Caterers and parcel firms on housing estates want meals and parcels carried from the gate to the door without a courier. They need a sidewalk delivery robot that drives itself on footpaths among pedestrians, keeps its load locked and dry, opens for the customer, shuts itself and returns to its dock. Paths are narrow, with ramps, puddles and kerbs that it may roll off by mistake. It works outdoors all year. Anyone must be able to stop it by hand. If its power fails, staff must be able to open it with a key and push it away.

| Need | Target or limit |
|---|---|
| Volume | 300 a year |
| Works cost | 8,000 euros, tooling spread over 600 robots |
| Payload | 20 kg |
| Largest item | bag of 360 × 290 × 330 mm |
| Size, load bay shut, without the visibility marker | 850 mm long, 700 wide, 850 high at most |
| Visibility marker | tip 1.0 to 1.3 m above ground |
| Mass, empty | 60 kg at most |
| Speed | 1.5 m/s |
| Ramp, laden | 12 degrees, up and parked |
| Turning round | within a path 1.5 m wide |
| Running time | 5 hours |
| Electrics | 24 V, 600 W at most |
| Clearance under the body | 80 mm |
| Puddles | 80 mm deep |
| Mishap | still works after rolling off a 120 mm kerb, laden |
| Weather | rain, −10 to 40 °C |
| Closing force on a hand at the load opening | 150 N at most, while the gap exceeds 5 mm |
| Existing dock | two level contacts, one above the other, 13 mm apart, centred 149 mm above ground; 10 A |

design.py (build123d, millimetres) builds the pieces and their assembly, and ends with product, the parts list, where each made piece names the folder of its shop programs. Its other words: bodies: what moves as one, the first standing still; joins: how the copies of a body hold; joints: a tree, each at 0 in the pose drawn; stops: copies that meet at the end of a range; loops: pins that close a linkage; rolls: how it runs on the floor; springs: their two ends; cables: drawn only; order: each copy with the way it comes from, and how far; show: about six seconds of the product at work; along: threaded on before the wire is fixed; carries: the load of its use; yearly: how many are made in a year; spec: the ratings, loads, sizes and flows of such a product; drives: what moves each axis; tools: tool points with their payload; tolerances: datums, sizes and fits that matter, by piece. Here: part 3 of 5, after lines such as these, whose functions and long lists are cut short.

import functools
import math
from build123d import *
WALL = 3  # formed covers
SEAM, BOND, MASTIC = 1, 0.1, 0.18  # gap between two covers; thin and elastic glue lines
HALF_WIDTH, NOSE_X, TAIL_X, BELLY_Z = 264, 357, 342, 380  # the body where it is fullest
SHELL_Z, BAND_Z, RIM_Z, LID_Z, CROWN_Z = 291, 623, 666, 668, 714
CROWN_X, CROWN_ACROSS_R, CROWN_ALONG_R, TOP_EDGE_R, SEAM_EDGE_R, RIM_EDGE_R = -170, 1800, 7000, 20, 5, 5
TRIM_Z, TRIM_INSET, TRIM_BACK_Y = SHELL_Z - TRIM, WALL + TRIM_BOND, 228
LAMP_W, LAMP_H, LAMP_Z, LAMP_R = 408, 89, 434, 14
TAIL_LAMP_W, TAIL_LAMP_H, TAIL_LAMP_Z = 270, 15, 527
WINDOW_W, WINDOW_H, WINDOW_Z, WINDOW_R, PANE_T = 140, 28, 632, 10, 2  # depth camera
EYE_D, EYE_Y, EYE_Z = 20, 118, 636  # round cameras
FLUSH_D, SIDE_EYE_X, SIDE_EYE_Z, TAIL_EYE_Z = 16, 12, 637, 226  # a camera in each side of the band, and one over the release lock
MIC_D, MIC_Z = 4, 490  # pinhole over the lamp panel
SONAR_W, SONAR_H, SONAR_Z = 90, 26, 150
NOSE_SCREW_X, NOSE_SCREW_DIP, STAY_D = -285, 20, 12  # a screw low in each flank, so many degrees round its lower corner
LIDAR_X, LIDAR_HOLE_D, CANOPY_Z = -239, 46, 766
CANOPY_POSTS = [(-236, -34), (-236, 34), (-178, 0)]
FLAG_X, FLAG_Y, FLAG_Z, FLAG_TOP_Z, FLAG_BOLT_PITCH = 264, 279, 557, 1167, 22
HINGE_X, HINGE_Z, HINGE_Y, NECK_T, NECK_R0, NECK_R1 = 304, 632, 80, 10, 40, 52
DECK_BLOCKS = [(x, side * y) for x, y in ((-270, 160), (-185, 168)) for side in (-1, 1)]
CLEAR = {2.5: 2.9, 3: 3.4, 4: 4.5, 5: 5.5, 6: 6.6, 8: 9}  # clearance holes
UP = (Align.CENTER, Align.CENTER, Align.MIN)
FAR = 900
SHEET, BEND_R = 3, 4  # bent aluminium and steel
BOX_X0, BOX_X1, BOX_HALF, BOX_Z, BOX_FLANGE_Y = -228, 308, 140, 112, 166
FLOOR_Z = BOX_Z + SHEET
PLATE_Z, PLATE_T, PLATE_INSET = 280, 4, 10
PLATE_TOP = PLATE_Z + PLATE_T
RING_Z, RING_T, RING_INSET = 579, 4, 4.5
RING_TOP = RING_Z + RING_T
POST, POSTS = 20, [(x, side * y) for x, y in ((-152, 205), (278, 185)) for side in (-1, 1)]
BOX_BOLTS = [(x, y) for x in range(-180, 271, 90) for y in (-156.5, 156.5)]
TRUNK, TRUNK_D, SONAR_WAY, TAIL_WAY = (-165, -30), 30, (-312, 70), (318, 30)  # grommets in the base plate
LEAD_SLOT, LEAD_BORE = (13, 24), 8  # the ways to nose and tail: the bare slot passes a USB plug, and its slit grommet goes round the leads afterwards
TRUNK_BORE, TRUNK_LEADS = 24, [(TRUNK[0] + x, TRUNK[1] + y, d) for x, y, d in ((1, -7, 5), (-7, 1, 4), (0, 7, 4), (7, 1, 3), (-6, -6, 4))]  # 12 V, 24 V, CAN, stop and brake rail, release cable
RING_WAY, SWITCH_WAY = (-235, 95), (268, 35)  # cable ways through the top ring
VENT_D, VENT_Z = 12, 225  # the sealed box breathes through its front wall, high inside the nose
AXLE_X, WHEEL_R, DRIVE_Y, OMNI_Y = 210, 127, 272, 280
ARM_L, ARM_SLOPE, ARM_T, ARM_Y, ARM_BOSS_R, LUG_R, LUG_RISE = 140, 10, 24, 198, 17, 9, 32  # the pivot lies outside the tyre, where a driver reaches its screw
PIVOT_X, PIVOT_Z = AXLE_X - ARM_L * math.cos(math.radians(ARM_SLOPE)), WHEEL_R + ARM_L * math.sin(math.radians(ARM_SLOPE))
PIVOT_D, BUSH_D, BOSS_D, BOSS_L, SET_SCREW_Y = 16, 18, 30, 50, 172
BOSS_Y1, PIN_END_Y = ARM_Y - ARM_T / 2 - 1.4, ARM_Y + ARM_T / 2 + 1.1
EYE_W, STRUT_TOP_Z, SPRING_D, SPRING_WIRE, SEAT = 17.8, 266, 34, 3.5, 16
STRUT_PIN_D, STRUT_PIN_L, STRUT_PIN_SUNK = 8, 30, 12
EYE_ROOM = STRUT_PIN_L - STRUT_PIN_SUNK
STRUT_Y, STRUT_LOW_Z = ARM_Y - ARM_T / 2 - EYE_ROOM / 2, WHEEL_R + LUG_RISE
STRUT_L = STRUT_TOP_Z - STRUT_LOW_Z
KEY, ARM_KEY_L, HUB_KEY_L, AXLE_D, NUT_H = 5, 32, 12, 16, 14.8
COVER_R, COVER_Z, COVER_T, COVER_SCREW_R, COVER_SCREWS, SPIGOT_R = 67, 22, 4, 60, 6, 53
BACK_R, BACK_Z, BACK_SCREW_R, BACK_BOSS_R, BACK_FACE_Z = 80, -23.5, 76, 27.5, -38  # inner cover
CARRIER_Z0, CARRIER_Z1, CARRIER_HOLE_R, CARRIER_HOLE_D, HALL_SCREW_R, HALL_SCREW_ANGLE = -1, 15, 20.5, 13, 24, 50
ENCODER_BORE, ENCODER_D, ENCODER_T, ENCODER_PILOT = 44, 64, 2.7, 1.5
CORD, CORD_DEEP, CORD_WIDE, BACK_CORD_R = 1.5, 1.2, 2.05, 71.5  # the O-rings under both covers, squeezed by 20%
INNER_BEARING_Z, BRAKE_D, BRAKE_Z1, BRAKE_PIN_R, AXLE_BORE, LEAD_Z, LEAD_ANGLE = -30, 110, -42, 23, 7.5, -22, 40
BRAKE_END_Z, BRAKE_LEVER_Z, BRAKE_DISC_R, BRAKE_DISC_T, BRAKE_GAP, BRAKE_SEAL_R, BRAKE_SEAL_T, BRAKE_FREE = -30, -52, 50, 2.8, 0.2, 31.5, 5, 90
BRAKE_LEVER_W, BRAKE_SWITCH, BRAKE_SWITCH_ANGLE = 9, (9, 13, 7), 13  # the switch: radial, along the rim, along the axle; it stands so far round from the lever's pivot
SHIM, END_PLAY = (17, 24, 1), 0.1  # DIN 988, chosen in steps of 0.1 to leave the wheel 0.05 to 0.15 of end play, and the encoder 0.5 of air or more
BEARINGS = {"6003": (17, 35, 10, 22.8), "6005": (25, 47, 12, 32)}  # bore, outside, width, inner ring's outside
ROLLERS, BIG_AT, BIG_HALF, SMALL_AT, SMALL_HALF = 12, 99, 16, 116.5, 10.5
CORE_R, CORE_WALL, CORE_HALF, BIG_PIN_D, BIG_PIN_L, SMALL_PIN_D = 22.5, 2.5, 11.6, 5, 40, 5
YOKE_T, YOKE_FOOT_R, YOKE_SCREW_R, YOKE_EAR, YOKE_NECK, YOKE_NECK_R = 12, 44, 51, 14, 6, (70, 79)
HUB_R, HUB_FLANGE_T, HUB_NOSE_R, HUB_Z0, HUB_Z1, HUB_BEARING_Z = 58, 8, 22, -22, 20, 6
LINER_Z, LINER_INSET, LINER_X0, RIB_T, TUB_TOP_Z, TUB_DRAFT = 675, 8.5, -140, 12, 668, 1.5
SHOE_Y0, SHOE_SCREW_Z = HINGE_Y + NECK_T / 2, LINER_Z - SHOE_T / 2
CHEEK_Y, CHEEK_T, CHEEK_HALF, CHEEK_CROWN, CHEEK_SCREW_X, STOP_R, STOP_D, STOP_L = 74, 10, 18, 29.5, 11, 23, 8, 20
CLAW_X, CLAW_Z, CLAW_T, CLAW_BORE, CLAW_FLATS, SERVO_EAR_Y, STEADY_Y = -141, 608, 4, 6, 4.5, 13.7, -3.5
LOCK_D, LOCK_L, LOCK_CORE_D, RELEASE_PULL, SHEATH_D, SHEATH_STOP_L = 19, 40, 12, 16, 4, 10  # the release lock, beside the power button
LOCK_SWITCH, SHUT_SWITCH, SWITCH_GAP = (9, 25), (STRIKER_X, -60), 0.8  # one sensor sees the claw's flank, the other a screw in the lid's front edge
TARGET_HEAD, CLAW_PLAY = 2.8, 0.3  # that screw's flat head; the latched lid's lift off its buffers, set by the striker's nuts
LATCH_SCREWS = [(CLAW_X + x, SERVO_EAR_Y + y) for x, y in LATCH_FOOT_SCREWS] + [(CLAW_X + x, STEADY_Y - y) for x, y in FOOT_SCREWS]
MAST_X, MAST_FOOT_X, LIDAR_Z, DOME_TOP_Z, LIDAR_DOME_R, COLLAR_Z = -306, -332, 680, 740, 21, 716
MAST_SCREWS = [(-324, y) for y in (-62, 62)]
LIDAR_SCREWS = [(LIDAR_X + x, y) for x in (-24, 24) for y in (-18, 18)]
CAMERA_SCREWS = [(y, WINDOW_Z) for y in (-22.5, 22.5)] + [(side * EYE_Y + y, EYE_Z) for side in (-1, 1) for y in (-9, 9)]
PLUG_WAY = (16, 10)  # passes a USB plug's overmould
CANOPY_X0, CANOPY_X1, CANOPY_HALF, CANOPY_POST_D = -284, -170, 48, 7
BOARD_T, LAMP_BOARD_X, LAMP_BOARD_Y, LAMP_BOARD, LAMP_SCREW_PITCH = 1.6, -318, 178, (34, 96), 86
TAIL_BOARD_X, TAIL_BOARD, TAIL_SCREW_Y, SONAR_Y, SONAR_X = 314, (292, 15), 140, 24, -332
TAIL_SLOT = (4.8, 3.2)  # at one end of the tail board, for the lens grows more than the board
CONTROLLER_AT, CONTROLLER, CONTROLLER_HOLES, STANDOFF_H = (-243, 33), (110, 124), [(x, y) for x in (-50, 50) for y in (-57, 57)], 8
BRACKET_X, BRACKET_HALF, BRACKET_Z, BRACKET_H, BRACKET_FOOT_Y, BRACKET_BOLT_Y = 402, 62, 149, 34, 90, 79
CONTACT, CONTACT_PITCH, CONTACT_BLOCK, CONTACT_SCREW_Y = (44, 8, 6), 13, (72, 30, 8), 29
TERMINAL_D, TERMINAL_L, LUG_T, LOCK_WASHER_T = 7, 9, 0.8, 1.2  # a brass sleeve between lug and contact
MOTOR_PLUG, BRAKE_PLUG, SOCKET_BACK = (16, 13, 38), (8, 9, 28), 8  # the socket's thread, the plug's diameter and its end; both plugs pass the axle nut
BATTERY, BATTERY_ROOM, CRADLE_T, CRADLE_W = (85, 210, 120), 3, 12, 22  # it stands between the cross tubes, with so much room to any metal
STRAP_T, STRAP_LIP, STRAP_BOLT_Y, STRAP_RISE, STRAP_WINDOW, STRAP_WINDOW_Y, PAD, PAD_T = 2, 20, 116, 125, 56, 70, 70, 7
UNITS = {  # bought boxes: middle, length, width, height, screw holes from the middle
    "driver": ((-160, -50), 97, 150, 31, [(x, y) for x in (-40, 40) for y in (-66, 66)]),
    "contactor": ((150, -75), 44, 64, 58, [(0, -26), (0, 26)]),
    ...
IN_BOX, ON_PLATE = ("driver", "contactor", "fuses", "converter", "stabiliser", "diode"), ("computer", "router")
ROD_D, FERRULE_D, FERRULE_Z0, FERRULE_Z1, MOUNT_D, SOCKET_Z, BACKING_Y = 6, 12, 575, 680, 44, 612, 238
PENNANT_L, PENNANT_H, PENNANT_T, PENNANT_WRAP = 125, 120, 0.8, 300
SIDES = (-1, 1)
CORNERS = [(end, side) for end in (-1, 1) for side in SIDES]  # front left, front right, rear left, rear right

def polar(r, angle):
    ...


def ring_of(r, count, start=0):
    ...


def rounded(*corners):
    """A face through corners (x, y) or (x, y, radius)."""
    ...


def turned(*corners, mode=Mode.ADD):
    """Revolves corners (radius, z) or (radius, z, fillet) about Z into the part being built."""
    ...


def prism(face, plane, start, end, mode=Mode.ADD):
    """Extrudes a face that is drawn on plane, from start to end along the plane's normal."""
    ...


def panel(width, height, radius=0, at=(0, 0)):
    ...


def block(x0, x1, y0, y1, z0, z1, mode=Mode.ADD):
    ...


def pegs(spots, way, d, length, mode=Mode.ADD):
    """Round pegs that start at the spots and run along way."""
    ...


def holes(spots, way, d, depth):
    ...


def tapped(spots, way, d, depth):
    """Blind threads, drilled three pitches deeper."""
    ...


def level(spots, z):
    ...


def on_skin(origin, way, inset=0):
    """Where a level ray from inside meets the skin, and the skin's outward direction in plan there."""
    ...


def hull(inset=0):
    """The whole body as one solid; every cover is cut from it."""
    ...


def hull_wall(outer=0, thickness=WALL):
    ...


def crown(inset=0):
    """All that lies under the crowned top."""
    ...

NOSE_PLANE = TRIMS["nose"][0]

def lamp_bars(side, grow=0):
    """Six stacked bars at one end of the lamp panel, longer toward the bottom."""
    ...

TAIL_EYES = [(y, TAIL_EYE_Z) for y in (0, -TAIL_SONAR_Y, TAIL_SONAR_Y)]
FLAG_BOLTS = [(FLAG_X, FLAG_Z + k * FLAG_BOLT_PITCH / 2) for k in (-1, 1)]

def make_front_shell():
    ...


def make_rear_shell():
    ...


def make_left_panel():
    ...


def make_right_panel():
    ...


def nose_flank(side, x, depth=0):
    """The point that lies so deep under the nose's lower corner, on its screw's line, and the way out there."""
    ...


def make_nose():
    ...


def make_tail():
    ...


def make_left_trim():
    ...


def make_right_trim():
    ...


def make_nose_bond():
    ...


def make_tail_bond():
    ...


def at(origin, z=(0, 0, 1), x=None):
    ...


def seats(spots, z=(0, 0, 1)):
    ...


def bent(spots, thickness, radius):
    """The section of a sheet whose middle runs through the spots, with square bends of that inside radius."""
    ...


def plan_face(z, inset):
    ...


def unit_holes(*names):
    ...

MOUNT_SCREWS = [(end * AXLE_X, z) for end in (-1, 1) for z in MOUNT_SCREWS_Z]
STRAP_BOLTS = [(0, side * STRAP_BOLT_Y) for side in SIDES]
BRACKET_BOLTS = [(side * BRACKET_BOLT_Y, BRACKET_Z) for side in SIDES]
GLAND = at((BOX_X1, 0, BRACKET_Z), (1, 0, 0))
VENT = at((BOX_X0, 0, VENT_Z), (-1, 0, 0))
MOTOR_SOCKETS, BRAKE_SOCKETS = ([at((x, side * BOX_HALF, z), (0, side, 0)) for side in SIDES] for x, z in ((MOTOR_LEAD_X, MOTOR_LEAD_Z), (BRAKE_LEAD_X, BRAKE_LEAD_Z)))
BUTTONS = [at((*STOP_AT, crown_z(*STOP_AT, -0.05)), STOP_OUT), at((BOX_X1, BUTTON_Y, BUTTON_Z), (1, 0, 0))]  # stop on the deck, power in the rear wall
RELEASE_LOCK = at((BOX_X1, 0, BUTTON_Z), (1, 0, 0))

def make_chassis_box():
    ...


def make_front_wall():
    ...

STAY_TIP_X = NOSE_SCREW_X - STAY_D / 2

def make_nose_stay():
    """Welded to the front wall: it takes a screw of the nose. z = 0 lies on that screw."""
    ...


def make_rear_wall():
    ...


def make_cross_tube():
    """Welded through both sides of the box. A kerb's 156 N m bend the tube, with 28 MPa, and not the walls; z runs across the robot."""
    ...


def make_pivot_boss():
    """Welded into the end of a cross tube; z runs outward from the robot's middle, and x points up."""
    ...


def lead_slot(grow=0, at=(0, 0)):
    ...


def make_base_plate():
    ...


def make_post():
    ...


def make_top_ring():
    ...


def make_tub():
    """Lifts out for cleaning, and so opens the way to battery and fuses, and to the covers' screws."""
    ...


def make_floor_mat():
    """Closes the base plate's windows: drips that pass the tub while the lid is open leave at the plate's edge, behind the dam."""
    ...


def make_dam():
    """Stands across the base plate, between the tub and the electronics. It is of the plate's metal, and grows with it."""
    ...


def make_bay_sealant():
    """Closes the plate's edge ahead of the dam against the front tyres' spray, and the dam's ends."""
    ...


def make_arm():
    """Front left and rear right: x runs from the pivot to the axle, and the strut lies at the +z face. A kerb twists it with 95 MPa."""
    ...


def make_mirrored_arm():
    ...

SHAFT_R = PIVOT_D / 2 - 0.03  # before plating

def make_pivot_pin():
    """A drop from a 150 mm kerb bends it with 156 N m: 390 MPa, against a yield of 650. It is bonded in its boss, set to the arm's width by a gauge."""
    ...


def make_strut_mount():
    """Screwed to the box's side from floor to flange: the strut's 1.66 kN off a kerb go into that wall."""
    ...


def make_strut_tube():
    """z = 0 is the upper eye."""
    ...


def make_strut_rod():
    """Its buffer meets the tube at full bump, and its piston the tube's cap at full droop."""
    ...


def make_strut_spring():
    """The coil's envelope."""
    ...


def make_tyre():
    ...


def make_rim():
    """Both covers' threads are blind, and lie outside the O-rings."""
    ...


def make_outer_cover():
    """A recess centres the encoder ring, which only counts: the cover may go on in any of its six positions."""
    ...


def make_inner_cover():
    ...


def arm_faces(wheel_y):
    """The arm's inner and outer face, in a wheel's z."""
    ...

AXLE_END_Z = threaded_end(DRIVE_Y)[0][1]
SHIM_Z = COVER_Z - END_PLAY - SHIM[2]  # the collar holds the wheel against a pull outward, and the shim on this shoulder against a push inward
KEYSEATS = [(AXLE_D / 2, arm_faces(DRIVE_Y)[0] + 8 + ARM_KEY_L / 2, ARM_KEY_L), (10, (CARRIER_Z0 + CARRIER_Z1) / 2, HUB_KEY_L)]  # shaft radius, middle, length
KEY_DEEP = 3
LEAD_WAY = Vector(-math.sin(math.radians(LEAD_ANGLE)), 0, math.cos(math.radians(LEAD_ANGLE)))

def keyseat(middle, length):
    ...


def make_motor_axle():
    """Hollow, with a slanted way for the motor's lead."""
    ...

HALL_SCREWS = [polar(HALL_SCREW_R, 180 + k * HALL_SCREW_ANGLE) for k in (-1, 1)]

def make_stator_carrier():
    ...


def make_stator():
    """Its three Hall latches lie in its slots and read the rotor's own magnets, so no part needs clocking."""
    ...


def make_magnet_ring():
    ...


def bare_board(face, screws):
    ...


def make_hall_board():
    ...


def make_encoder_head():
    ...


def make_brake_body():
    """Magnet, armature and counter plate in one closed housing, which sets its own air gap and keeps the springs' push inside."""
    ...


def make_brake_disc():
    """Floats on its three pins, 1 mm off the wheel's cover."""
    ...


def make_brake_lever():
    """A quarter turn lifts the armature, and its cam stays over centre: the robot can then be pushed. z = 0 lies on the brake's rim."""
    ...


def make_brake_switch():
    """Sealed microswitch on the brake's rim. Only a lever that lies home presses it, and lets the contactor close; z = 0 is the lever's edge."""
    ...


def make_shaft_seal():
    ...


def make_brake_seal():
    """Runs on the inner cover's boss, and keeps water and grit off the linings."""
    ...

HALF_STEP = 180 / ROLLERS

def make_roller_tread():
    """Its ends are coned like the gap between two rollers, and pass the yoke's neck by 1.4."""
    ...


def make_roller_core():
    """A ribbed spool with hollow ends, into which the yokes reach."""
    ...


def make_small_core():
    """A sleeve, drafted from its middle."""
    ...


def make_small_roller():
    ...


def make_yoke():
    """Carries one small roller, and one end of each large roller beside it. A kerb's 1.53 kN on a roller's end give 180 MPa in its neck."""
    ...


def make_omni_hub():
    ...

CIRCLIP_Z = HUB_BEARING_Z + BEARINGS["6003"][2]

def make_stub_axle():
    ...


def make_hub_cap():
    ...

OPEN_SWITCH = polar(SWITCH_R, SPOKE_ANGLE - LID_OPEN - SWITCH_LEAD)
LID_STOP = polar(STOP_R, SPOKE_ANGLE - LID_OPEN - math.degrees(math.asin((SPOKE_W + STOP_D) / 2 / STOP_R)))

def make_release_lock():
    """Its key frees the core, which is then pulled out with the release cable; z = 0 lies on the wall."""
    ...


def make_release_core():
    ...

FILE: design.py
def make_sensor_mast():
    """One bent piece carries lidar and cameras, so that they keep their calibration."""
    foot, upright, shelf = RING_TOP + SHEET / 2, MAST_X + SHEET / 2, LIDAR_Z - SHEET / 2
    wing = EYE_Y + 17
    half = [(75, RING_TOP), (75, EYE_Z - 16, 4), (wing, EYE_Z - 16, 4), (wing, EYE_Z + 16, 4), (40, EYE_Z + 16, 4), (40, LIDAR_Z)]
    with BuildPart() as part:
        prism(bent([(MAST_FOOT_X, foot), (upright, foot), (upright, shelf), (LIDAR_X + 35, shelf)], SHEET, BEND_R), Plane.XZ, -wing, wing)
        prism(rounded(*half, *[(-c[0], *c[1:]) for c in half[::-1]]), Plane.YZ, -FAR, 0, Mode.INTERSECT)
        holes(level(MAST_SCREWS, RING_TOP), (0, 0, 1), CLEAR[4], SHEET)
        holes(level(LIDAR_SCREWS, LIDAR_Z), (0, 0, -1), CLEAR[3], SHEET)
        holes([(MAST_X, y, z) for y, z in CAMERA_SCREWS], (1, 0, 0), CLEAR[3], SHEET)
        for way in (panel(*PLUG_WAY, 2, (0, WINDOW_Z)), *[panel(*PLUG_WAY[::-1], 2, (side * EYE_Y, EYE_Z)) for side in SIDES]):
            prism(way, Plane.YZ, MAST_X, MAST_X + SHEET, Mode.SUBTRACT)
    return part.part


def make_lidar():
    equator = DOME_TOP_Z - LIDAR_DOME_R - LIDAR_Z
    with BuildPart() as part:
        prism(panel(65, 65, 6), Plane.XY, 0, 27)
        turned((0, 27), (LIDAR_DOME_R, 27), (LIDAR_DOME_R, equator + LIDAR_DOME_R, LIDAR_DOME_R - 0.5), (0, equator + LIDAR_DOME_R))
        pegs([(32, 0, 14)], (1, 0, 0), 12, 9)  # M12 socket
        holes([(x - LIDAR_X, y, 0) for x, y in LIDAR_SCREWS], (0, 0, 1), 3, 6)
    return part.part


def make_depth_camera():
    """z = 0 is its back."""
    with BuildPart() as part:
        prism(panel(90, 25, 12), Plane.XY, 0, 25)
        holes([(x, 0, 25) for x in (-30, -8, 14, 30)], (0, 0, -1), 9, 0.6)
        holes([(y, 0, 0) for y, z in CAMERA_SCREWS[:2]], (0, 0, 1), 3, 6)
    return part.part


def make_round_camera():
    with BuildPart() as part:
        prism(panel(25, 25, 3), Plane.XY, 0, 11)
        turned((0, 11), (7, 11), (7, 19, 2), (0, 19))
        holes([(y - EYE_Y, 0, 0) for y, z in CAMERA_SCREWS[-2:]], (0, 0, 1), 3, 6)
    return part.part


FLUSH_BODY_D, FLUSH_BODY_L, MIC_L = 20, 12, 5


def make_flush_sensor(lens):
    """Its nose is bonded in a cover's hole, and z = 0 is its shoulder, behind the wall."""
    nose, body = FLUSH_D / 2 - 0.1, FLUSH_BODY_D / 2
    front = [(nose - 2, 4), (nose - 3, 3), (0, 3.8)] if lens else [(0, 4)]
    with BuildPart() as part:
        turned((0, -FLUSH_BODY_L), (body, -FLUSH_BODY_L), (body, 0), (nose, 0), (nose, 4, 0.5), *front)
    return part.part


def make_microphone():
    """z = 0 is its shoulder, behind the wall."""
    with BuildPart() as part:
        turned((0, -MIC_L), (4.85, -MIC_L), (4.85, 0), (MIC_D / 2 - 0.1, 0), (MIC_D / 2 - 0.1, 2), (0, 2))
    return part.part


def make_lidar_collar():
    with BuildPart() as part:
        prism(rounded((LIDAR_X - 28, -42, 27), (CANOPY_X1 + 1, -42, 4), (CANOPY_X1 + 1, 42, 4), (LIDAR_X - 28, 42, 27)), Plane.XY, CROWN_Z - 5, COLLAR_Z)
        add(crown(-MASTIC), mode=Mode.SUBTRACT)
        holes([(LIDAR_X, 0, COLLAR_Z)], (0, 0, -1), 2 * LIDAR_DOME_R + 1, 6)
        holes(level(CANOPY_POSTS, COLLAR_Z), (0, 0, -1), CLEAR[3], 6)
    return part.part


CANOPY_POST = [(0, 0), (CANOPY_POST_D / 2, 0), (CANOPY_POST_D / 2, CANOPY_Z - COLLAR_Z), (2.015, CANOPY_Z - COLLAR_Z), (2.015, CANOPY_Z - COLLAR_Z + SHEET - 0.3), (1.7, CANOPY_Z - COLLAR_Z + SHEET), (0, CANOPY_Z - COLLAR_Z + SHEET)]


def make_canopy_post():
    with BuildPart() as part:
        turned(*CANOPY_POST)
        tapped([(0, 0, 0)], (0, 0, 1), 3, 8)
    return part.part


def make_canopy():
    with BuildPart() as part:
        prism(rounded((CANOPY_X0, -CANOPY_HALF, 44), (CANOPY_X1, -CANOPY_HALF, 3), (CANOPY_X1, CANOPY_HALF, 3), (CANOPY_X0, CANOPY_HALF, 44)), Plane.XY, CANOPY_Z, CANOPY_Z + SHEET)
        holes(level(CANOPY_POSTS, CANOPY_Z), (0, 0, 1), 4, SHEET)
    return part.part


LAMP_SCREWS = [(0, k * LAMP_SCREW_PITCH / 2) for k in (-1, 1)]


@functools.cache
def make_left_lamp():
    """Six light bars on a plate that is bonded behind lamp panel and shell."""
    with BuildPart() as bars:
        add(hull_wall(0.2, WALL + 1))
        add([Solid.extrude(NOSE_PLANE * bar, (-FAR, 0, 0)) for bar in lamp_bars(1, -0.25)], mode=Mode.INTERSECT)
    bosses = [(LAMP_BOARD_X, -LAMP_BOARD_Y, LAMP_Z + z) for y, z in LAMP_SCREWS]
    with BuildPart() as stems:
        pegs(bosses, (-1, 0, 0), 8, 20)
        add(hull(WALL + 1), mode=Mode.INTERSECT)
    with BuildPart() as part:
        add(hull_wall(WALL + BOND, WALL))
        prism(panel(68, LAMP_H + 20, 8, (LAMP_BOARD_Y + 2, LAMP_Z)), NOSE_PLANE, 0, FAR, Mode.INTERSECT)
        add([*bars.solids(), *stems.solids()])
        holes(bosses, (-1, 0, 0), 2.3, 9.5)
    return part.part


def make_right_lamp():
    return mirror(make_left_lamp(), Plane.XZ)


def make_lamp_board():
    return bare_board(panel(*LAMP_BOARD), LAMP_SCREWS)


TAIL_SCREWS = [(side * TAIL_SCREW_Y, 0) for side in SIDES]


def make_tail_lens():
    """A red light guide, with ears that are bonded behind the rear shell."""
    z0, top = TAIL_LAMP_Z - TAIL_LAMP_H / 2, TAIL_LAMP_Z + TAIL_LAMP_H / 2
    with BuildPart() as part:
        with BuildSketch(Plane.XY.offset(z0)):
            add(plan_face(TAIL_LAMP_Z, 0))
            Rectangle(FAR, TAIL_LAMP_W, mode=Mode.INTERSECT)
            add(plan_face(top, WALL + BOND))
            add(rounded((TAIL_BOARD_X, -148), (FAR, -148), (FAR, 148), (TAIL_BOARD_X, 148)), mode=Mode.INTERSECT)
            add(panel(10, 2 * TAIL_SCREW_Y - 14, 2, (TAIL_BOARD_X, 0)), mode=Mode.SUBTRACT)
        extrude(amount=TAIL_LAMP_H)
        tapped([(TAIL_BOARD_X, y, TAIL_LAMP_Z) for y, z in TAIL_SCREWS], (1, 0, 0), 3, 7.5)
    return part.part


def make_tail_board():
    with BuildPart() as part:
        add(bare_board(panel(*TAIL_BOARD), TAIL_SCREWS[1:]))
        with BuildSketch():
            with Locations(TAIL_SCREWS[0]):
                SlotOverall(*TAIL_SLOT)
        extrude(amount=BOARD_T, mode=Mode.SUBTRACT)
    return part.part


def make_light_strip():
    with BuildPart() as part:
        add(hull_wall(WALL + BOND, 1.5))
        block(-FAR, HINGE_X - 10, -FAR, FAR, RIM_Z - 13, RIM_Z - 6, Mode.INTERSECT)
    return part.part


def make_sonar_bezel():
    with BuildPart() as flange:
        add(hull_wall(TRIM_INSET + WALL + BOND, WALL))
        prism(panel(SONAR_W + 14, SONAR_H + 14, 14, (0, SONAR_Z)), NOSE_PLANE, 0, FAR, Mode.INTERSECT)
    with BuildPart() as part:
        add(hull(TRIM_INSET + 2))
        prism(panel(SONAR_W - 0.8, SONAR_H - 0.8, 9.6, (0, SONAR_Z)), NOSE_PLANE, -SONAR_X - 8, FAR, Mode.INTERSECT)
        add(flange.part)
        holes([(-NOSE_X, side * SONAR_Y, SONAR_Z) for side in SIDES], (1, 0, 0), 16.3, 40)
    return part.part


def make_sonar():
    with BuildPart() as part:
        turned((0, -3), (7.5, -3), (8, -2.5), (8, 8), (10, 8), (10, 14), (0, 14))
    return part.part


# ---------------------------------------------------------------- electrics
def make_controller_board():
    return bare_board(panel(*CONTROLLER), CONTROLLER_HOLES)


def make_unit(name):
    """A bought box: tapped from below if it stands in the chassis, on flanges if it stands on the plate."""
    _, length, width, height, screws = UNITS[name]
    with BuildPart() as part:
        prism(panel(length, width, 4), Plane.XY, 0, height)
        if name in ("computer", "converter"):
            with BuildSketch(Plane.XY.offset(height)):
                with GridLocations(8, 0, int(length / 8) - 1, 1):
                    Rectangle(4.5, width)
            extrude(amount=-height / 4, mode=Mode.SUBTRACT)  # cooling fins
        if name in IN_BOX:
            holes(level(screws, 0), (0, 0, 1), 4, 7)
        else:
            prism(panel(length, width + 24, 4), Plane.XY, 0, 2)
            holes(level(screws, 0), (0, 0, 1), CLEAR[4], 2)
    return part.part


def make_battery():
    with BuildPart() as part:
        Box(*BATTERY, align=UP)
        fillet(part.edges(), 5)
    return part.part


def make_battery_cradle():
    """A frame of stiff foam that grips the battery's foot, and keeps it off tubes and pillars."""
    length, width = BATTERY[:2]
    with BuildPart() as part:
        prism(panel(length + 2 * CRADLE_W, 2 * (BOX_HALF - SHEET - BEND_R - 1), 8), Plane.XY, FLOOR_Z, FLOOR_Z + CRADLE_T)
        for opening in (panel(length, width, 5), panel(14, 2 * STRAP_BOLT_Y + 12, 5)):
            prism(opening, Plane.XY, FLOOR_Z, FLOOR_Z + CRADLE_T, Mode.SUBTRACT)
    return part.part


STRAP_TOP_Z = FLOOR_Z + STRAP_RISE


def make_battery_strap():
    """A channel over the battery, with windows for its plugs; its two screws are reached through the base plate."""
    top, reach, half = STRAP_TOP_Z + STRAP_T / 2, BATTERY[0] / 2 + BATTERY_ROOM + STRAP_T / 2, STRAP_BOLT_Y + 8
    with BuildPart() as part:
        prism(bent([(-reach, top - STRAP_LIP), (-reach, top), (reach, top), (reach, top - STRAP_LIP)], STRAP_T, STRAP_T), Plane.XZ, -half, half)
        for side in SIDES:
            prism(panel(STRAP_WINDOW, STRAP_WINDOW, 8, (0, side * STRAP_WINDOW_Y)), Plane.XY, STRAP_TOP_Z, STRAP_TOP_Z + STRAP_T, Mode.SUBTRACT)
        holes(level(STRAP_BOLTS, STRAP_TOP_Z), (0, 0, 1), CLEAR[5], STRAP_T)
    return part.part


def make_battery_pad():
    """Sponge, squeezed by 30%."""
    with BuildPart() as part:
        prism(panel(PAD, PAD, 3), Plane.XY, STRAP_TOP_Z - PAD_T, STRAP_TOP_Z)
    return part.part


def make_strap_pillar():
    with BuildPart() as part:
        hexagon(8, 0, STRAP_RISE)
        holes([(0, 0, 0), (0, 0, STRAP_RISE - 12)], (0, 0, 1), 5, 12)
    return part.part


# ---------------------------------------------------------------- rear bracket and flag
CONTACTS_Z = [BRACKET_Z + k * CONTACT_PITCH / 2 for k in (-1, 1)]
CONTACT_BACK_X, CONTACT_SEAT_X = BRACKET_X - SHEET - 1, BRACKET_X + CONTACT_BLOCK[2] - 4


def make_rear_bracket():
    foot, leg, end = BOX_X1 + SHEET / 2, BRACKET_HALF - SHEET / 2, BRACKET_X - SHEET / 2
    half = [(end, leg), (foot, leg), (foot, BRACKET_FOOT_Y)]
    with BuildPart() as part:
        prism(bent([*[(x, -y) for x, y in half[::-1]], *half], SHEET, BEND_R), Plane.XY, BRACKET_Z - BRACKET_H / 2, BRACKET_Z + BRACKET_H / 2)
        holes([(BOX_X1, y, z) for y, z in BRACKET_BOLTS], (1, 0, 0), CLEAR[6], SHEET)
        prism(panel(18.6, 24.6, 3, (0, BRACKET_Z)), Plane.YZ, BRACKET_X - SHEET, BRACKET_X, Mode.SUBTRACT)
        holes([(BRACKET_X, side * CONTACT_SCREW_Y, BRACKET_Z) for side in SIDES], (-1, 0, 0), CLEAR[3], SHEET)
    return part.part


def make_contact_block():
    width, height, depth = CONTACT_BLOCK
    with BuildPart() as part:
        prism(panel(width, height, 4, (0, BRACKET_Z)), Plane.YZ, BRACKET_X, BRACKET_X + depth)
        prism(panel(18, 24, 3, (0, BRACKET_Z)), Plane.YZ, CONTACT_BACK_X, BRACKET_X)  # keeps the terminals off the steel
        for z in CONTACTS_Z:
            prism(panel(CONTACT[0] + 0.4, CONTACT[1] + 0.4, 0, (0, z)), Plane.YZ, CONTACT_SEAT_X, BRACKET_X + depth, Mode.SUBTRACT)
        holes([(CONTACT_BACK_X, 0, z) for z in CONTACTS_Z], (1, 0, 0), TERMINAL_D + 0.2, depth + 1)
        holes([(BRACKET_X, side * CONTACT_SCREW_Y, BRACKET_Z) for side in SIDES], (1, 0, 0), 2.3, depth)
    return part.part


def make_contact_bar():
    with BuildPart() as part:
        Box(*CONTACT, align=UP)
        holes([(0, 0, 0)], (0, 0, 1), 4, CONTACT[2])
    return part.part


LUG_L = 14


def make_terminal_lug():
    """Screw and spring washer clamp it to the contact through the sleeve, metal on metal."""
    with BuildPart() as part:
        add(tube(4.3, 8, 0, LUG_T))
        block(3, LUG_L - 5, -1.6, 1.6, 0, LUG_T)
        pegs([(LUG_L, 0, 2)], (-1, 0, 0), 4, 6)
    return part.part


def make_flag_mount():
    with BuildPart() as part:
        pegs([(FLAG_X, BACKING_Y, FLAG_Z)], (0, 1, 0), MOUNT_D, FLAG_Y + 13 - BACKING_Y)
        fillet(part.edges().filter_by(GeomType.CIRCLE).sort_by(Axis.Y)[-1], 4)
        add(Solid.make_cone(12, 9, SOCKET_Z - FLAG_Z, Plane((FLAG_X, FLAG_Y, FLAG_Z))))
        add(hull(-MASTIC), mode=Mode.SUBTRACT)
        holes([(FLAG_X, FLAG_Y, FERRULE_Z0)], (0, 0, 1), FERRULE_D + 0.2, SOCKET_Z - FERRULE_Z0)
        holes([(x, BACKING_Y, z) for x, z in FLAG_BOLTS], (0, 1, 0), 3.8, 34)
    return part.part


def make_flag_backing():
    """Spreads the flag screws' pull inside the shell."""
    with BuildPart() as part:
        prism(panel(26, MOUNT_D - 4, 6, (FLAG_X, FLAG_Z)), Plane.XZ, -FLAG_Y, -BACKING_Y)
        add(hull(WALL + 0.02), mode=Mode.INTERSECT)
        holes([(x, BACKING_Y, z) for x, z in FLAG_BOLTS], (0, 1, 0), CLEAR[5], 30)
    return part.part


FERRULE_L, FERRULE_DEEP = FERRULE_Z1 - FERRULE_Z0, 50
FERRULE = [(0, 0), (FERRULE_D / 2 - 0.5, 0), (FERRULE_D / 2, 0.5), (FERRULE_D / 2, FERRULE_L - 20), (4.2, FERRULE_L), (ROD_D / 2 + 0.05, FERRULE_L), (ROD_D / 2 + 0.05, FERRULE_L - FERRULE_DEEP), (0, FERRULE_L - FERRULE_DEEP - 1.8)]


def make_flag_ferrule():
    with BuildPart() as part:
        turned(*FERRULE)
    return part.part


def make_flag_rod():
    with BuildPart() as part:
        pegs([(0, 0, FERRULE_Z1 - FERRULE_DEEP)], (0, 0, 1), ROD_D, FLAG_TOP_Z - FERRULE_Z1 + FERRULE_DEEP)
    return part.part


PENNANT_R = ROD_D / 2 + 0.05


def pennant_blade():
    return [(0, 0), (0, -PENNANT_H), (3, -PENNANT_H), (PENNANT_L, -3), (PENNANT_L, 0)]


def make_pennant():
    """A stiff triangle whose hoist is rolled round the rod; z = 0 is its top."""
    with BuildPart() as part:
        prism(rounded(*pennant_blade()), Plane.XZ, PENNANT_R, PENNANT_R + PENNANT_T)
        sleeve = Plane((0, 0, 0), x_dir=(0, -1, 0), z_dir=(-1, 0, 0)) * panel(PENNANT_T, PENNANT_H, 0, (PENNANT_R + PENNANT_T / 2, -PENNANT_H / 2))
        revolve(sleeve, Axis((0, 0, 0), (0, 0, -1)), PENNANT_WRAP)
    return part.part


# ---------------------------------------------------------------- standard parts
def tube(bore, outside, z0, z1, edge=0):
    with BuildPart() as part:
        turned(*[(d / 2, z, edge) for d, z in ((bore, z0), (outside, z0), (outside, z1), (bore, z1))])
    return part.part


def hexagon(across, z0, z1, mode=Mode.ADD):
    prism(rounded(*ring_of(across / math.sqrt(3), 6)), Plane.XY, z0, z1, mode)


def make_screw(standard, d, length):
    r, tip = d / 2, [(0, -length), (0.39 * d, -length), (d / 2, 0.12 * d - length)]
    head, top, key = {"ISO4762": ([(r, 0), (0.75 * d + 0.5, 0), (0.75 * d + 0.5, d, 0.1 * d), (0, d)], d, 0.8 * d),
                      "ISO7380": ([(r, 0), (0.95 * d if d < 6 else 0.875 * d, 0), (0.85 * d, 0.24 * d), (0.42 * d, 0.55 * d), (0, 0.55 * d)], 0.55 * d, 0.62 * d),
                      "ISO10642": ([(r, -0.62 * d), (1.12 * d, 0), (0, 0)], 0, 0.62 * d),
                      "ISO4026": ([(r, 0), (0, 0)], 0, 0.5 * d),
                      "TAPPING": ([(r, 0), (0.97 * d, 0), (0.97 * d, 0.7 * d, 0.4 * d), (0, 0.7 * d)], 0.7 * d, 0.5 * d)}[standard]
    with BuildPart() as part:
        turned(*tip, *head)
        hexagon(key, top - 0.35 * d, top, Mode.SUBTRACT)
    return part.part


def make_hexagon_screw(d, length, across, head):
    with BuildPart() as part:
        turned((0, -length), (0.39 * d, -length), (d / 2, 0.12 * d - length), (d / 2, 0), (0.6 * across, 0), (0.6 * across, head - 0.07 * across), (0.48 * across, head), (0, head))
        hexagon(across, -length, head, Mode.INTERSECT)
    return part.part


def make_shoulder_screw(d, length):
    m, reach, neck, neck_l, head, high = {4: (3, 7, 2.2, 1.5, 7, 3), 8: (6, 11, 4.6, 2.6, 13, 5.5)}[d]
    top = length + high
    with BuildPart() as part:
        turned((0, -reach), (0.4 * m, -reach), (m / 2, 0.1 * m - reach), (m / 2, -neck_l), (neck / 2, -neck_l), (neck / 2, 0), (d / 2, 0), (d / 2, length), (head / 2, length), (head / 2, top, 0.5), (0, top))
        hexagon(d / 2, top - 0.6 * high, top, Mode.SUBTRACT)
    return part.part


def make_o_ring(bore):
    with BuildPart() as part:
        Torus((bore + CORD) / 2, CORD / 2)
    return part.part


def make_buffer():
    with BuildPart() as part:
        turned((0, 0), (5, 0), (5, -3, 1), (0, -3))
    return part.part


SPRING_PIN_D, SPRING_PIN_L, SPRING_PIN_WALL, SPRING_PIN_CHAMFER, SPRING_PIN_SLOT = 4, 20, 0.8, 0.75, 0.48  # ISO 8752


def make_spring_pin():
    with BuildPart() as pin:
        with Locations((0, 0, -SPRING_PIN_L / 2)):
            Cylinder(SPRING_PIN_D / 2, SPRING_PIN_L)
            chamfer(pin.edges().filter_by(GeomType.CIRCLE), SPRING_PIN_CHAMFER, 0.5 * SPRING_PIN_WALL)
            Cylinder(SPRING_PIN_D / 2 - SPRING_PIN_WALL, SPRING_PIN_L, mode=Mode.SUBTRACT)
        with Locations((0, -SPRING_PIN_D / 2, -SPRING_PIN_L / 2)):
            Box(SPRING_PIN_SLOT, SPRING_PIN_D, SPRING_PIN_L, mode=Mode.SUBTRACT)
    return pin.part


def make_nut(d, across, height):
    with BuildPart() as part:
        hexagon(across, 0, height)
        holes([(0, 0, 0)], (0, 0, 1), d, height)
    return part.part


def make_clinch_nut(d, shank, body, height):
    with BuildPart() as part:
        turned((d / 2, -0.9), (shank / 2, -0.9), (shank / 2, 0), (body / 2, 0), (body / 2, height), (d / 2, height))
    return part.part


def make_standoff(d, across, height, stud):
    with BuildPart() as part:
        hexagon(across, 0, height)
        pegs([(0, 0, 0)], (0, 0, -1), d, stud)
        holes([(0, 0, height)], (0, 0, -1), d, min(height - 2, 10))
    return part.part


def make_pin(d, length):
    with BuildPart() as part:
        turned((0, 0), (0.4 * d, 0), (d / 2, 0.12 * d), (d / 2, length - 0.12 * d), (0.4 * d, length), (0, length))
    return part.part


def make_key(length):
    with BuildPart() as part:
        prism(keyseat(0, length), Plane.YZ, 0, KEY)
    return part.part


def make_bearing_ring(size, outer):
    bore, outside, width, split_d = BEARINGS[size]
    with BuildPart() as part:
        if outer:
            turned((split_d / 2 + 0.02, 0.3), (outside / 2 - 2.5, 0.3), (outside / 2 - 2.5, 0), (outside / 2, 0, 0.6), (outside / 2, width, 0.6), (outside / 2 - 2.5, width), (outside / 2 - 2.5, width - 0.3), (split_d / 2 + 0.02, width - 0.3))
        else:
            turned((bore / 2, 0, 0.6), (split_d / 2, 0), (split_d / 2, width), (bore / 2, width, 0.6))
    return part.part


def make_bush(bore, length):
    r = bore / 2
    with BuildPart() as part:
        turned((r, 1 - length), (r + 0.6, 1 - length), (r + 1.03, 1.8 - length), (r + 1.03, 0), (r + 4, 0), (r + 4, 1), (r, 1))
    return part.part


def make_circlip():
    with BuildPart() as part:
        add(tube(16.2, 20.8, 0, 1))
        block(0, 12, -1, 1, 0, 1, Mode.SUBTRACT)
    return part.part


def make_gland():
    with BuildPart() as part:
        turned((4, -8), (8, -8), (8, 0), (7.6, 5.5), (10.6, 5.5), (10.6, 25, 4), (4, 25))
        hexagon(19, 0, 3.5)
        holes([(0, 0, -8)], (0, 0, 1), 8, 33)
    return part.part


def make_vent():
    """The membrane under its cap passes air, and no water; z = 0 lies on the wall."""
    with BuildPart() as part:
        turned((0, -SOCKET_BACK), (VENT_D / 2, -SOCKET_BACK), (VENT_D / 2, 0), (7.5, 0), (7.5, 7, 1.5), (0, 7))
        hexagon(16, 0, 3)
        holes([(0, 0, -SOCKET_BACK)], (0, 0, 1), 6, SOCKET_BACK + 4)
        holes([(-8, 0, 4)], (1, 0, 0), 1.5, 16)
    return part.part


def make_socket(thread_d, plug_d, end):
    """z = 0 lies on the panel."""
    with BuildPart() as part:
        turned((0, -SOCKET_BACK), (thread_d / 2, -SOCKET_BACK), (thread_d / 2, end / 3), (0, end / 3))
        hexagon(thread_d + 3, 0, 3)
        holes([(0, 0, 3)], (0, 0, 1), plug_d - 3, end / 3)
    return part.part


def make_plug(thread_d, plug_d, end):
    """As it sits in its socket."""
    r = plug_d / 2
    with BuildPart() as part:
        turned((0, 3), (r - 2, 3), (r - 1.5, 3.5), (r - 1.5, end / 3), (r, end / 3), (r, 0.75 * end), (r - 2, end), (0, end))
    return part.part


def make_grommet(hole, bore, sheet):
    """Push-in type: a flange on one side of the sheet, a tapered lip on the other."""
    r, flange, lip = hole / 2, hole / 2 + 2 + hole / 20, hole / 2 + 0.6
    with BuildPart() as part:
        turned((bore / 2, -2), (flange, -2, 1), (flange, 0), (r, 0), (r, sheet), (lip, sheet), (r - 0.5, sheet + 2), (bore / 2, sheet + 2))
    return part.part

def make_slit_grommet():
    """For the slots in the base plate: a flange above, and a tapered lip below."""
    with BuildPart() as part:
        prism(lead_slot(0.6), Plane.XY, -2, 0)
        chamfer(part.edges().group_by(Axis.Z)[0], 1.2)
        prism(lead_slot(), Plane.XY, 0, PLATE_T)
        prism(lead_slot(2), Plane.XY, PLATE_T, PLATE_T + 2)
        holes([(0, 0, -2)], (0, 0, 1), LEAD_BORE, PLATE_T + 4)
        block(-0.1, 0.1, 0, LEAD_SLOT[1], -2, PLATE_T + 2, Mode.SUBTRACT)
    return part.part


def make_trunk_sealant():
    """Gunned into the grommet, round the leads and the release cable that leave the box; it stays soft."""
    with BuildPart() as part:
        pegs([(*TRUNK, PLATE_Z - 2)], (0, 0, 1), TRUNK_BORE - BOND, PLATE_T + 4)
        for x, y, d in TRUNK_LEADS:
            holes([(x, y, PLATE_Z - 2)], (0, 0, 1), d + BOND, PLATE_T + 4)
    return part.part


def make_stop_button():
    with BuildPart() as part:
        turned((0, -32), (10, -32), (10, -14), (11, -14), (11, 0), (14.75, 0), (14.75, 9), (9, 9), (9, 16), (15, 16), (15, 28, 6), (0, 28))
    return part.part


def make_power_button():
    with BuildPart() as part:
        turned((0, -32), (10, -32), (10, -14), (11, -14), (11, 0), (12.5, 0), (12.5, 1), (11, 2.5), (8.5, 2.5), (8.5, 1.5), (8, 1.5), (8, 2.5), (0, 2.5))
    return part.part


# ---------------------------------------------------------------- where the copies stand
def copies(piece, *levels):
    """A copy at each place; further lists of places are taken within each of the first."""
    places = [Location()]
    for spots in levels:
        places = [outer * inner for outer in places for inner in spots]
    return [place * piece for place in places]


def along(z):
    return [Pos(0, 0, z)]


def way_of(place, local):
    """A direction of a placed piece, in the robot's frame."""
    return [round(v, 6) for v in (place * Pos(*local)).position - place.position]


def spot_of(place, local=(0, 0, 0)):
    return [round(v, 4) for v in (place * Pos(*local)).position]


DOWNWARD, FORWARD, BACKWARD = (0, 0, -1), (-1, 0, 0), (1, 0, 0)
ARM_WAYS = {end: (end * polar(1, ARM_SLOPE)[0], 0, -polar(1, ARM_SLOPE)[1]) for end in (-1, 1)}
ARMS = [at((end * PIVOT_X, side * ARM_Y, PIVOT_Z), (0, -end, 0), ARM_WAYS[end]) for end, side in CORNERS]
PIVOTS = [at((end * PIVOT_X, 0, PIVOT_Z), (0, side, 0), (0, 0, 1)) for end, side in CORNERS]
STRUTS = [Pos(end * AXLE_X, side * STRUT_Y, STRUT_TOP_Z) for end, side in CORNERS]
MOUNTS = [at((end * AXLE_X, side * BOX_HALF, 0), (-side, 0, 0), (0, 0, 1)) for end, side in CORNERS]
MOUNT_SEALS = [at((x, side * (BOX_HALF - SHEET), z), (0, -side, 0)) for side in SIDES for x, z in MOUNT_SCREWS]
EYES = [at((end * AXLE_X, side * (STRUT_Y - way * (EYE_ROOM / 2 + STRUT_PIN_SUNK)), z), (0, side * way, 0)) for end, side in CORNERS for way, z in ((1, STRUT_TOP_Z), (-1, STRUT_LOW_Z))]
STAYS = [at(spot, BACKWARD, out) for spot, out in (nose_flank(side, STAY_TIP_X, WALL + 0.05 + STAY_D / 2) for side in SIDES)]
NOSE_SCREWS = [at(*nose_flank(side, NOSE_SCREW_X, -0.35)) for side in SIDES]  # the head meets the drafted, formed wall at its high side
WHEELS = [at((-AXLE_X, side * DRIVE_Y, WHEEL_R), (0, side, 0), ARM_WAYS[-1]) for side in SIDES]
OMNIS = [at((AXLE_X, side * OMNI_Y, WHEEL_R), (0, side, 0), (1, 0, 0)) * Rot(0, 0, HALF_STEP) for side in SIDES]
AXLE_NUTS = [hub * at((0, 0, arm_faces(y)[0]), DOWNWARD) for hubs, y in ((WHEELS, DRIVE_Y), (OMNIS, OMNI_Y)) for hub in hubs]
BRAKE_LEVERS = [hub * at((BRAKE_D / 2, 0, BRAKE_LEVER_Z), (1, 0, 0), (0, side, 0)) for hub, side in zip(WHEELS, SIDES)]
BRAKE_SWITCHES = [hub * Pos(0, 0, BRAKE_LEVER_Z + BRAKE_LEVER_W / 2) * Rot(0, 0, side * BRAKE_SWITCH_ANGLE) for hub, side in zip(WHEELS, SIDES)]
YOKES = [Rot(0, 0, 2 * HALF_STEP * k) for k in range(ROLLERS)]
BIG_ROLLERS = [yoke * Rot(0, 0, HALF_STEP) * at((BIG_AT, 0, 0), (0, 1, 0)) for yoke in YOKES]
SMALL_ROLLERS = [yoke * at((SMALL_AT, 0, 0), (0, 1, 0)) for yoke in YOKES]
HINGE, CLAW = Pos(HINGE_X, 0, HINGE_Z), Pos(CLAW_X, 0, CLAW_Z)
HINGE_ENDS = [at(HINGE.position, (0, side, 0), (0, 0, 1)) for side in SIDES]
CHEEKS = [Pos(HINGE_X, side * (CHEEK_Y - CHEEK_T / 2), RING_TOP) for side in SIDES]
STOP_PINS = [at((HINGE_X + LID_STOP[0], side * (CHEEK_Y - CHEEK_T), HINGE_Z + LID_STOP[1]), (0, side, 0)) for side in SIDES]
SWITCHES = [at((*SHUT_SWITCH, LINER_Z - TARGET_HEAD - SWITCH_GAP)), at((HINGE_X + OPEN_SWITCH[0], CHEEK_Y, HINGE_Z + OPEN_SWITCH[1]), (0, 1, 0)),  # shut, open and locked
            at((CLAW_X + LOCK_SWITCH[0], -CLAW_T / 2 - SWITCH_GAP, CLAW_Z + LOCK_SWITCH[1]), (0, 1, 0))]
SWITCH_NUTS = [at((*SHUT_SWITCH, RIM_Z - WALL), DOWNWARD), SWITCHES[1] * at((0, 0, -CHEEK_T), DOWNWARD),
               at((CLAW_X + LOCK_SWITCH[0], STEADY_Y - SHEET, CLAW_Z + LOCK_SWITCH[1]), (0, -1, 0)), Pos(*SHUT_SWITCH, RIM_Z)]
SIDE_EYES = [at(on_skin((SIDE_EYE_X, 0, SIDE_EYE_Z), (0, side, 0), WALL + 0.6)[0], (0, side, 0)) for side in SIDES]
TAIL_SENSORS = [at(on_skin((0, y, z), BACKWARD, TRIM_INSET + WALL + 0.8)[0], BACKWARD) for y, z in TAIL_EYES]
MICROPHONE = at(on_skin((0, 0, MIC_Z), FORWARD, WALL + 0.35)[0], FORWARD)
TERMINALS = [at((CONTACT_SEAT_X - TERMINAL_L, 0, z), FORWARD, (0, side, 0)) for side, z in zip(SIDES, CONTACTS_Z)]
SERVO = at((CLAW_X, SERVO_EAR_Y, CLAW_Z), (0, -1, 0), (1, 0, 0))
CAMERAS = [at((MAST_X, y, z), FORWARD, (0, 1, 0)) for y, z in ((0, WINDOW_Z), (-EYE_Y, EYE_Z), (EYE_Y, EYE_Z))]
LAMP_BOARDS = [at((LAMP_BOARD_X + BOARD_T, side * LAMP_BOARD_Y, LAMP_Z), FORWARD, (0, -1, 0)) for side in SIDES]
TAIL_BOARD_AT = at((TAIL_BOARD_X - BOARD_T, 0, TAIL_LAMP_Z), BACKWARD, (0, 1, 0))
CONTROLLER_Z = PLATE_TOP + STANDOFF_H
DOWNHILL = [at((x, y, RIM_Z), x=((x - CROWN_X) / CROWN_ALONG_R, y / CROWN_ACROSS_R, 0)) for x, y in DECK_BLOCKS]
SHOES = [at((0, side * SHOE_Y0, SHOE_SCREW_Z), (0, 0, side), BACKWARD) for side in SIDES]
FOOT_SEATS = level(MAST_SCREWS + LATCH_SCREWS, RING_TOP + SHEET)
FLOOR_SEALS, STRAP_SEALS = (seats(level(spots, BOX_Z), DOWNWARD) for spots in (unit_holes(*IN_BOX), STRAP_BOLTS))
FLAG = Pos(FLAG_X, FLAG_Y, 0)


def unit_at(name):
    if name == "speaker":  # hangs under the plate, inside the nose
        return at((*UNITS[name][0], PLATE_Z), DOWNWARD, BACKWARD)
    return Pos(*UNITS[name][0], FLOOR_Z if name in IN_BOX else PLATE_TOP)


if __name__ == "__main__":
    m3x6, m3x8, m4x8 = (make_screw("ISO7380", d, length) for d, length in ((3, 6), (3, 8), (4, 8)))
    m4x12, m5x12, tapping = make_screw("ISO7380", 4, 12), make_screw("ISO7380", 5, 12), make_screw("TAPPING", 2.9, 9.5)
    assembly = Compound(children=[
        make_chassis_box(),  # Chassis box-1
        make_front_wall(),  # Front wall-1
        make_rear_wall(),  # Rear wall-1
        *copies(make_nose_stay(), STAYS),  # Nose stay
        *copies(make_cross_tube(), PIVOTS[::2]),  # Cross tube
        *copies(make_pivot_boss(), PIVOTS),  # Pivot boss
        *copies(make_clinch_nut(5, 6.4, 8.7, 2), seats(level(BOX_BOLTS, PLATE_Z - SHEET), DOWNWARD)),  # Flange nut
        *copies(make_clinch_nut(6, 8.7, 11, 4), seats([(BOX_X1 - SHEET, y, z) for y, z in BRACKET_BOLTS], FORWARD)),  # Wall nut
        GLAND * make_gland(),  # Cable gland-1
        VENT * make_vent(),  # Box vent-1
        VENT * Pos(0, 0, -SHEET - 4) * make_nut(VENT_D, 17, 4),  # Vent nut-1
        *copies(make_socket(*MOTOR_PLUG), MOTOR_SOCKETS),  # Motor socket
        *copies(make_nut(16, 22, 4), [*MOTOR_SOCKETS, GLAND], along(-SHEET - 4)),  # Gland nut
        *copies(make_plug(*MOTOR_PLUG), MOTOR_SOCKETS),  # Motor plug
        *copies(make_socket(*BRAKE_PLUG), BRAKE_SOCKETS),  # Brake socket
        *copies(make_nut(8, 13, 4), BRAKE_SOCKETS, along(-SHEET - 4)),  # Brake socket nut
        *copies(make_plug(*BRAKE_PLUG), BRAKE_SOCKETS),  # Brake plug
        BUTTONS[0] * make_stop_button(),  # Stop button-1
        BUTTONS[1] * make_power_button(),  # Power button-1
        *copies(make_nut(22, 25, 3), [BUTTONS[0] * Pos(0, 0, -BOND), BUTTONS[1]], along(-SHEET - 3)),  # Button nut
        RELEASE_LOCK * make_release_lock(),  # Release lock-1
        RELEASE_LOCK * make_release_core(),  # Release core-1
        RELEASE_LOCK * Pos(0, 0, -SHEET - 3) * make_nut(LOCK_D, 22, 3),  # Lock nut-1
        Pos(0, 0, FLOOR_Z) * make_battery(),  # Battery-1
        make_battery_cradle(),  # Battery cradle-1
        make_battery_strap(),  # Battery strap-1
        make_battery_pad(),  # Battery pad-1
        *copies(make_strap_pillar(), seats(level(STRAP_BOLTS, FLOOR_Z))),  # Strap pillar
        *copies(m5x12, seats(level(STRAP_BOLTS, STRAP_TOP_Z + STRAP_T))),  # Battery screw
        *copies(tube(6.8, 9, 0, 1), STRAP_SEALS),  # Strap seal ring
        *copies(tube(5.7, 6.8, 0, 1), STRAP_SEALS),  # Strap seal lip
        *copies(m5x12, STRAP_SEALS, along(1)),  # Strap screw
        unit_at("driver") * make_unit("driver"),  # Motor driver-1
        unit_at("contactor") * make_unit("contactor"),  # Contactor-1
        unit_at("fuses") * make_unit("fuses"),  # Fuse box-1
        unit_at("converter") * make_unit("converter"),  # Converter-1
        unit_at("stabiliser") * make_unit("stabiliser"),  # Stabiliser-1
        unit_at("diode") * make_unit("diode"),  # Charge diode-1
        *copies(tube(5.4, 7, 0, 1), FLOOR_SEALS),  # Floor seal ring
        *copies(tube(4.5, 5.4, 0, 1), FLOOR_SEALS),  # Floor seal lip
        *copies(make_screw("ISO7380", 4, 10), FLOOR_SEALS, along(1)),  # Floor screw
        *copies(make_pivot_pin(), PIVOTS),  # Pivot pin
        *copies(make_screw("ISO4026", 5, 8), PIVOTS, [at((SHAFT_R + 8, 0, SET_SCREW_Y), (1, 0, 0))]),  # Boss set screw
        make_base_plate(),  # Base plate-1
        Pos(*TRUNK, PLATE_Z) * make_grommet(TRUNK_D, TRUNK_BORE, PLATE_T),  # Trunk grommet-1
        make_trunk_sealant(),  # Trunk sealant-1
        *copies(make_slit_grommet(), seats(level([SONAR_WAY, TAIL_WAY], PLATE_Z))),  # Sonar lead grommet
        make_dam(),  # Dam-1
        make_bay_sealant(),  # Bay sealant-1
        *copies(make_screw("ISO10642", 5, 10), seats(level(BOX_BOLTS, PLATE_TOP))),  # Plate screw
        *copies(make_post(), seats(level(POSTS, PLATE_TOP))),  # Post
        *copies(make_screw("ISO10642", 5, 16), seats(level(POSTS, PLATE_Z), DOWNWARD)),  # Post foot screw
        make_top_ring(),  # Top ring-1
        Pos(*SWITCH_WAY, RING_Z) * make_grommet(8, 5, RING_T),  # Switch lead grommet-1
        *copies(m5x12, seats(level(POSTS, RING_TOP))),  # Post head screw
        make_floor_mat(),  # Floor mat-1
        make_tub(),  # Tub-1

        *copies(make_arm(), ARMS[::3]),  # Suspension arm
        *copies(make_mirrored_arm(), ARMS[1:3]),  # Mirrored arm
        *copies(make_bush(PIVOT_D, 12), ARMS, [at((0, 0, k * ARM_T / 2), (0, 0, k)) for k in (-1, 1)]),  # Arm bush
        *copies(tube(8.4, 24, 0, 2), PIVOTS, along(PIN_END_Y)),  # Pivot washer
        *copies(make_screw("ISO7380", 8, 16), PIVOTS, along(PIN_END_Y + 2)),  # Pivot screw
        *copies(make_strut_mount(), MOUNTS),  # Strut mount
        *copies(tube(8.25, 11, 0, 1), MOUNT_SEALS),  # Mount seal ring
        *copies(tube(6.7, 8.25, 0, 1), MOUNT_SEALS),  # Mount seal lip
        *copies(make_screw("ISO7380", 6, 12), MOUNT_SEALS, along(1)),  # Mount screw
        *copies(make_strut_tube(), STRUTS),  # Strut tube
        *copies(make_strut_rod(), STRUTS),  # Strut rod
        *copies(make_strut_spring(), STRUTS, along(SEAT - STRUT_L)),  # Strut spring
        *copies(make_shoulder_screw(STRUT_PIN_D, STRUT_PIN_L), EYES),  # Strut screw
        *copies(make_nut(AXLE_D, 24, NUT_H), AXLE_NUTS),  # Axle nut

        *copies(make_motor_axle(), WHEELS),  # Motor axle
        *copies(make_key(ARM_KEY_L), WHEELS, [Pos(KEYSEATS[0][0] - KEY_DEEP, 0, KEYSEATS[0][1])]),  # Arm key
        *copies(make_key(HUB_KEY_L), WHEELS, [Pos(KEYSEATS[1][0] - KEY_DEEP, 0, KEYSEATS[1][1])]),  # Carrier key
        *copies(make_stator_carrier(), WHEELS),  # Stator carrier
        *copies(tube(CARRIER_HOLE_D - 2, CARRIER_HOLE_D - 0.1, CARRIER_Z0, CARRIER_Z1 - 2), WHEELS, [Pos(-CARRIER_HOLE_R, 0, 0)]),  # Lead sleeve
        *copies(tube(6.1, AXLE_BORE - 0.05, 0, 12), WHEELS, along(AXLE_END_Z)),  # Lead potting
        *copies(tube(6.1, AXLE_BORE - 0.55, 4, 24), WHEELS, [at((0, 0, LEAD_Z), LEAD_WAY)]),  # Lead liner
        *copies(make_stator(), WHEELS),  # Stator
        *copies(make_hall_board(), WHEELS, along(CARRIER_Z1)),  # Hall board
        *copies(m3x6, WHEELS, seats(level(HALL_SCREWS, CARRIER_Z1 + BOARD_T))),  # Hall board screw
        *copies(make_encoder_head(), WHEELS),  # Encoder head
        *copies(tube(ENCODER_BORE, ENCODER_D, COVER_Z - ENCODER_T, COVER_Z), WHEELS),  # Encoder ring
        *copies(make_magnet_ring(), WHEELS),  # Magnet ring
        *copies(make_rim(), WHEELS),  # Rim
        *copies(make_tyre(), WHEELS),  # Tyre
        *copies(make_outer_cover(), WHEELS),  # Outer cover
        *copies(make_o_ring(2 * SPIGOT_R), WHEELS, along(COVER_Z - CORD_DEEP / 2)),  # Outer O-ring
        *copies(make_o_ring(2 * BACK_CORD_R), WHEELS, along(BACK_Z + CORD_DEEP / 2)),  # Inner O-ring
        *copies(make_screw("ISO7380", 4, 10), WHEELS, seats(level(ring_of(COVER_SCREW_R, COVER_SCREWS), COVER_Z + COVER_T))),  # Outer cover screw
        *copies(make_inner_cover(), WHEELS),  # Inner cover
        *copies(m4x12, WHEELS, seats(level(ring_of(BACK_SCREW_R, COVER_SCREWS), BACK_Z - COVER_T), DOWNWARD)),  # Inner cover screw
        *copies(make_bearing_ring("6003", False), WHEELS, along(COVER_Z)),  # Outer bearing inner ring
        *copies(make_bearing_ring("6003", True), WHEELS, along(COVER_Z)),  # Outer bearing outer ring
        *copies(tube(*SHIM[:2], 0, SHIM[2]), WHEELS, along(SHIM_Z)),  # Bearing shim
        *copies(make_bearing_ring("6005", False), WHEELS, along(INNER_BEARING_Z)),  # Inner bearing inner ring
        *copies(make_bearing_ring("6005", True), WHEELS, along(INNER_BEARING_Z)),  # Inner bearing outer ring
        *copies(make_shaft_seal(), WHEELS, along(BACK_FACE_Z)),  # Shaft seal
        *copies(make_brake_body(), WHEELS),  # Brake body
        *copies(make_brake_disc(), WHEELS),  # Brake disc
        *copies(make_brake_lever(), BRAKE_LEVERS),  # Brake lever
        *copies(make_brake_switch(), BRAKE_SWITCHES),  # Brake switch
        *copies(make_brake_seal(), WHEELS, along(BRAKE_END_Z - BRAKE_SEAL_T)),  # Brake seal

        *copies(make_stub_axle(), OMNIS),  # Stub axle
        *copies(make_omni_hub(), OMNIS),  # Omni hub
        *copies(make_bearing_ring("6003", False), OMNIS, along(HUB_Z0) + along(HUB_BEARING_Z)),  # Hub bearing inner ring
        *copies(make_bearing_ring("6003", True), OMNIS, along(HUB_Z0) + along(HUB_BEARING_Z)),  # Hub bearing outer ring
        *copies(make_circlip(), OMNIS, along(CIRCLIP_Z)),  # Circlip
        *copies(make_yoke(), OMNIS, YOKES),  # Yoke
        *copies(make_screw("ISO7380", 5, 20), OMNIS, YOKES, [Pos(YOKE_SCREW_R, 0, YOKE_T / 2)]),  # Yoke screw
        *copies(make_roller_core(), OMNIS, BIG_ROLLERS),  # Roller core
        *copies(make_roller_tread(), OMNIS, BIG_ROLLERS),  # Roller tread
        *copies(make_pin(BIG_PIN_D, BIG_PIN_L), OMNIS, BIG_ROLLERS, along(-BIG_PIN_L / 2)),  # Roller pin
        *copies(make_small_core(), OMNIS, SMALL_ROLLERS),  # Small core
        *copies(make_small_roller(), OMNIS, SMALL_ROLLERS),  # Small roller
        *copies(make_pin(SMALL_PIN_D, 2 * YOKE_EAR), OMNIS, SMALL_ROLLERS, along(-YOKE_EAR)),  # Small roller pin
        *copies(make_hub_cap(), OMNIS),  # Hub cap

        make_front_shell(),  # Front shell-1
        make_rear_shell(),  # Rear shell-1
        make_left_panel(),  # Left panel-1
        make_right_panel(),  # Right panel-1
        make_nose(),  # Nose-1
        *copies(m4x12, NOSE_SCREWS),  # Nose screw
        make_tail(),  # Tail-1
        make_left_trim(),  # Left trim-1
        make_right_trim(),  # Right trim-1
        make_nose_bond(),  # Nose bond-1
        make_tail_bond(),  # Tail bond-1
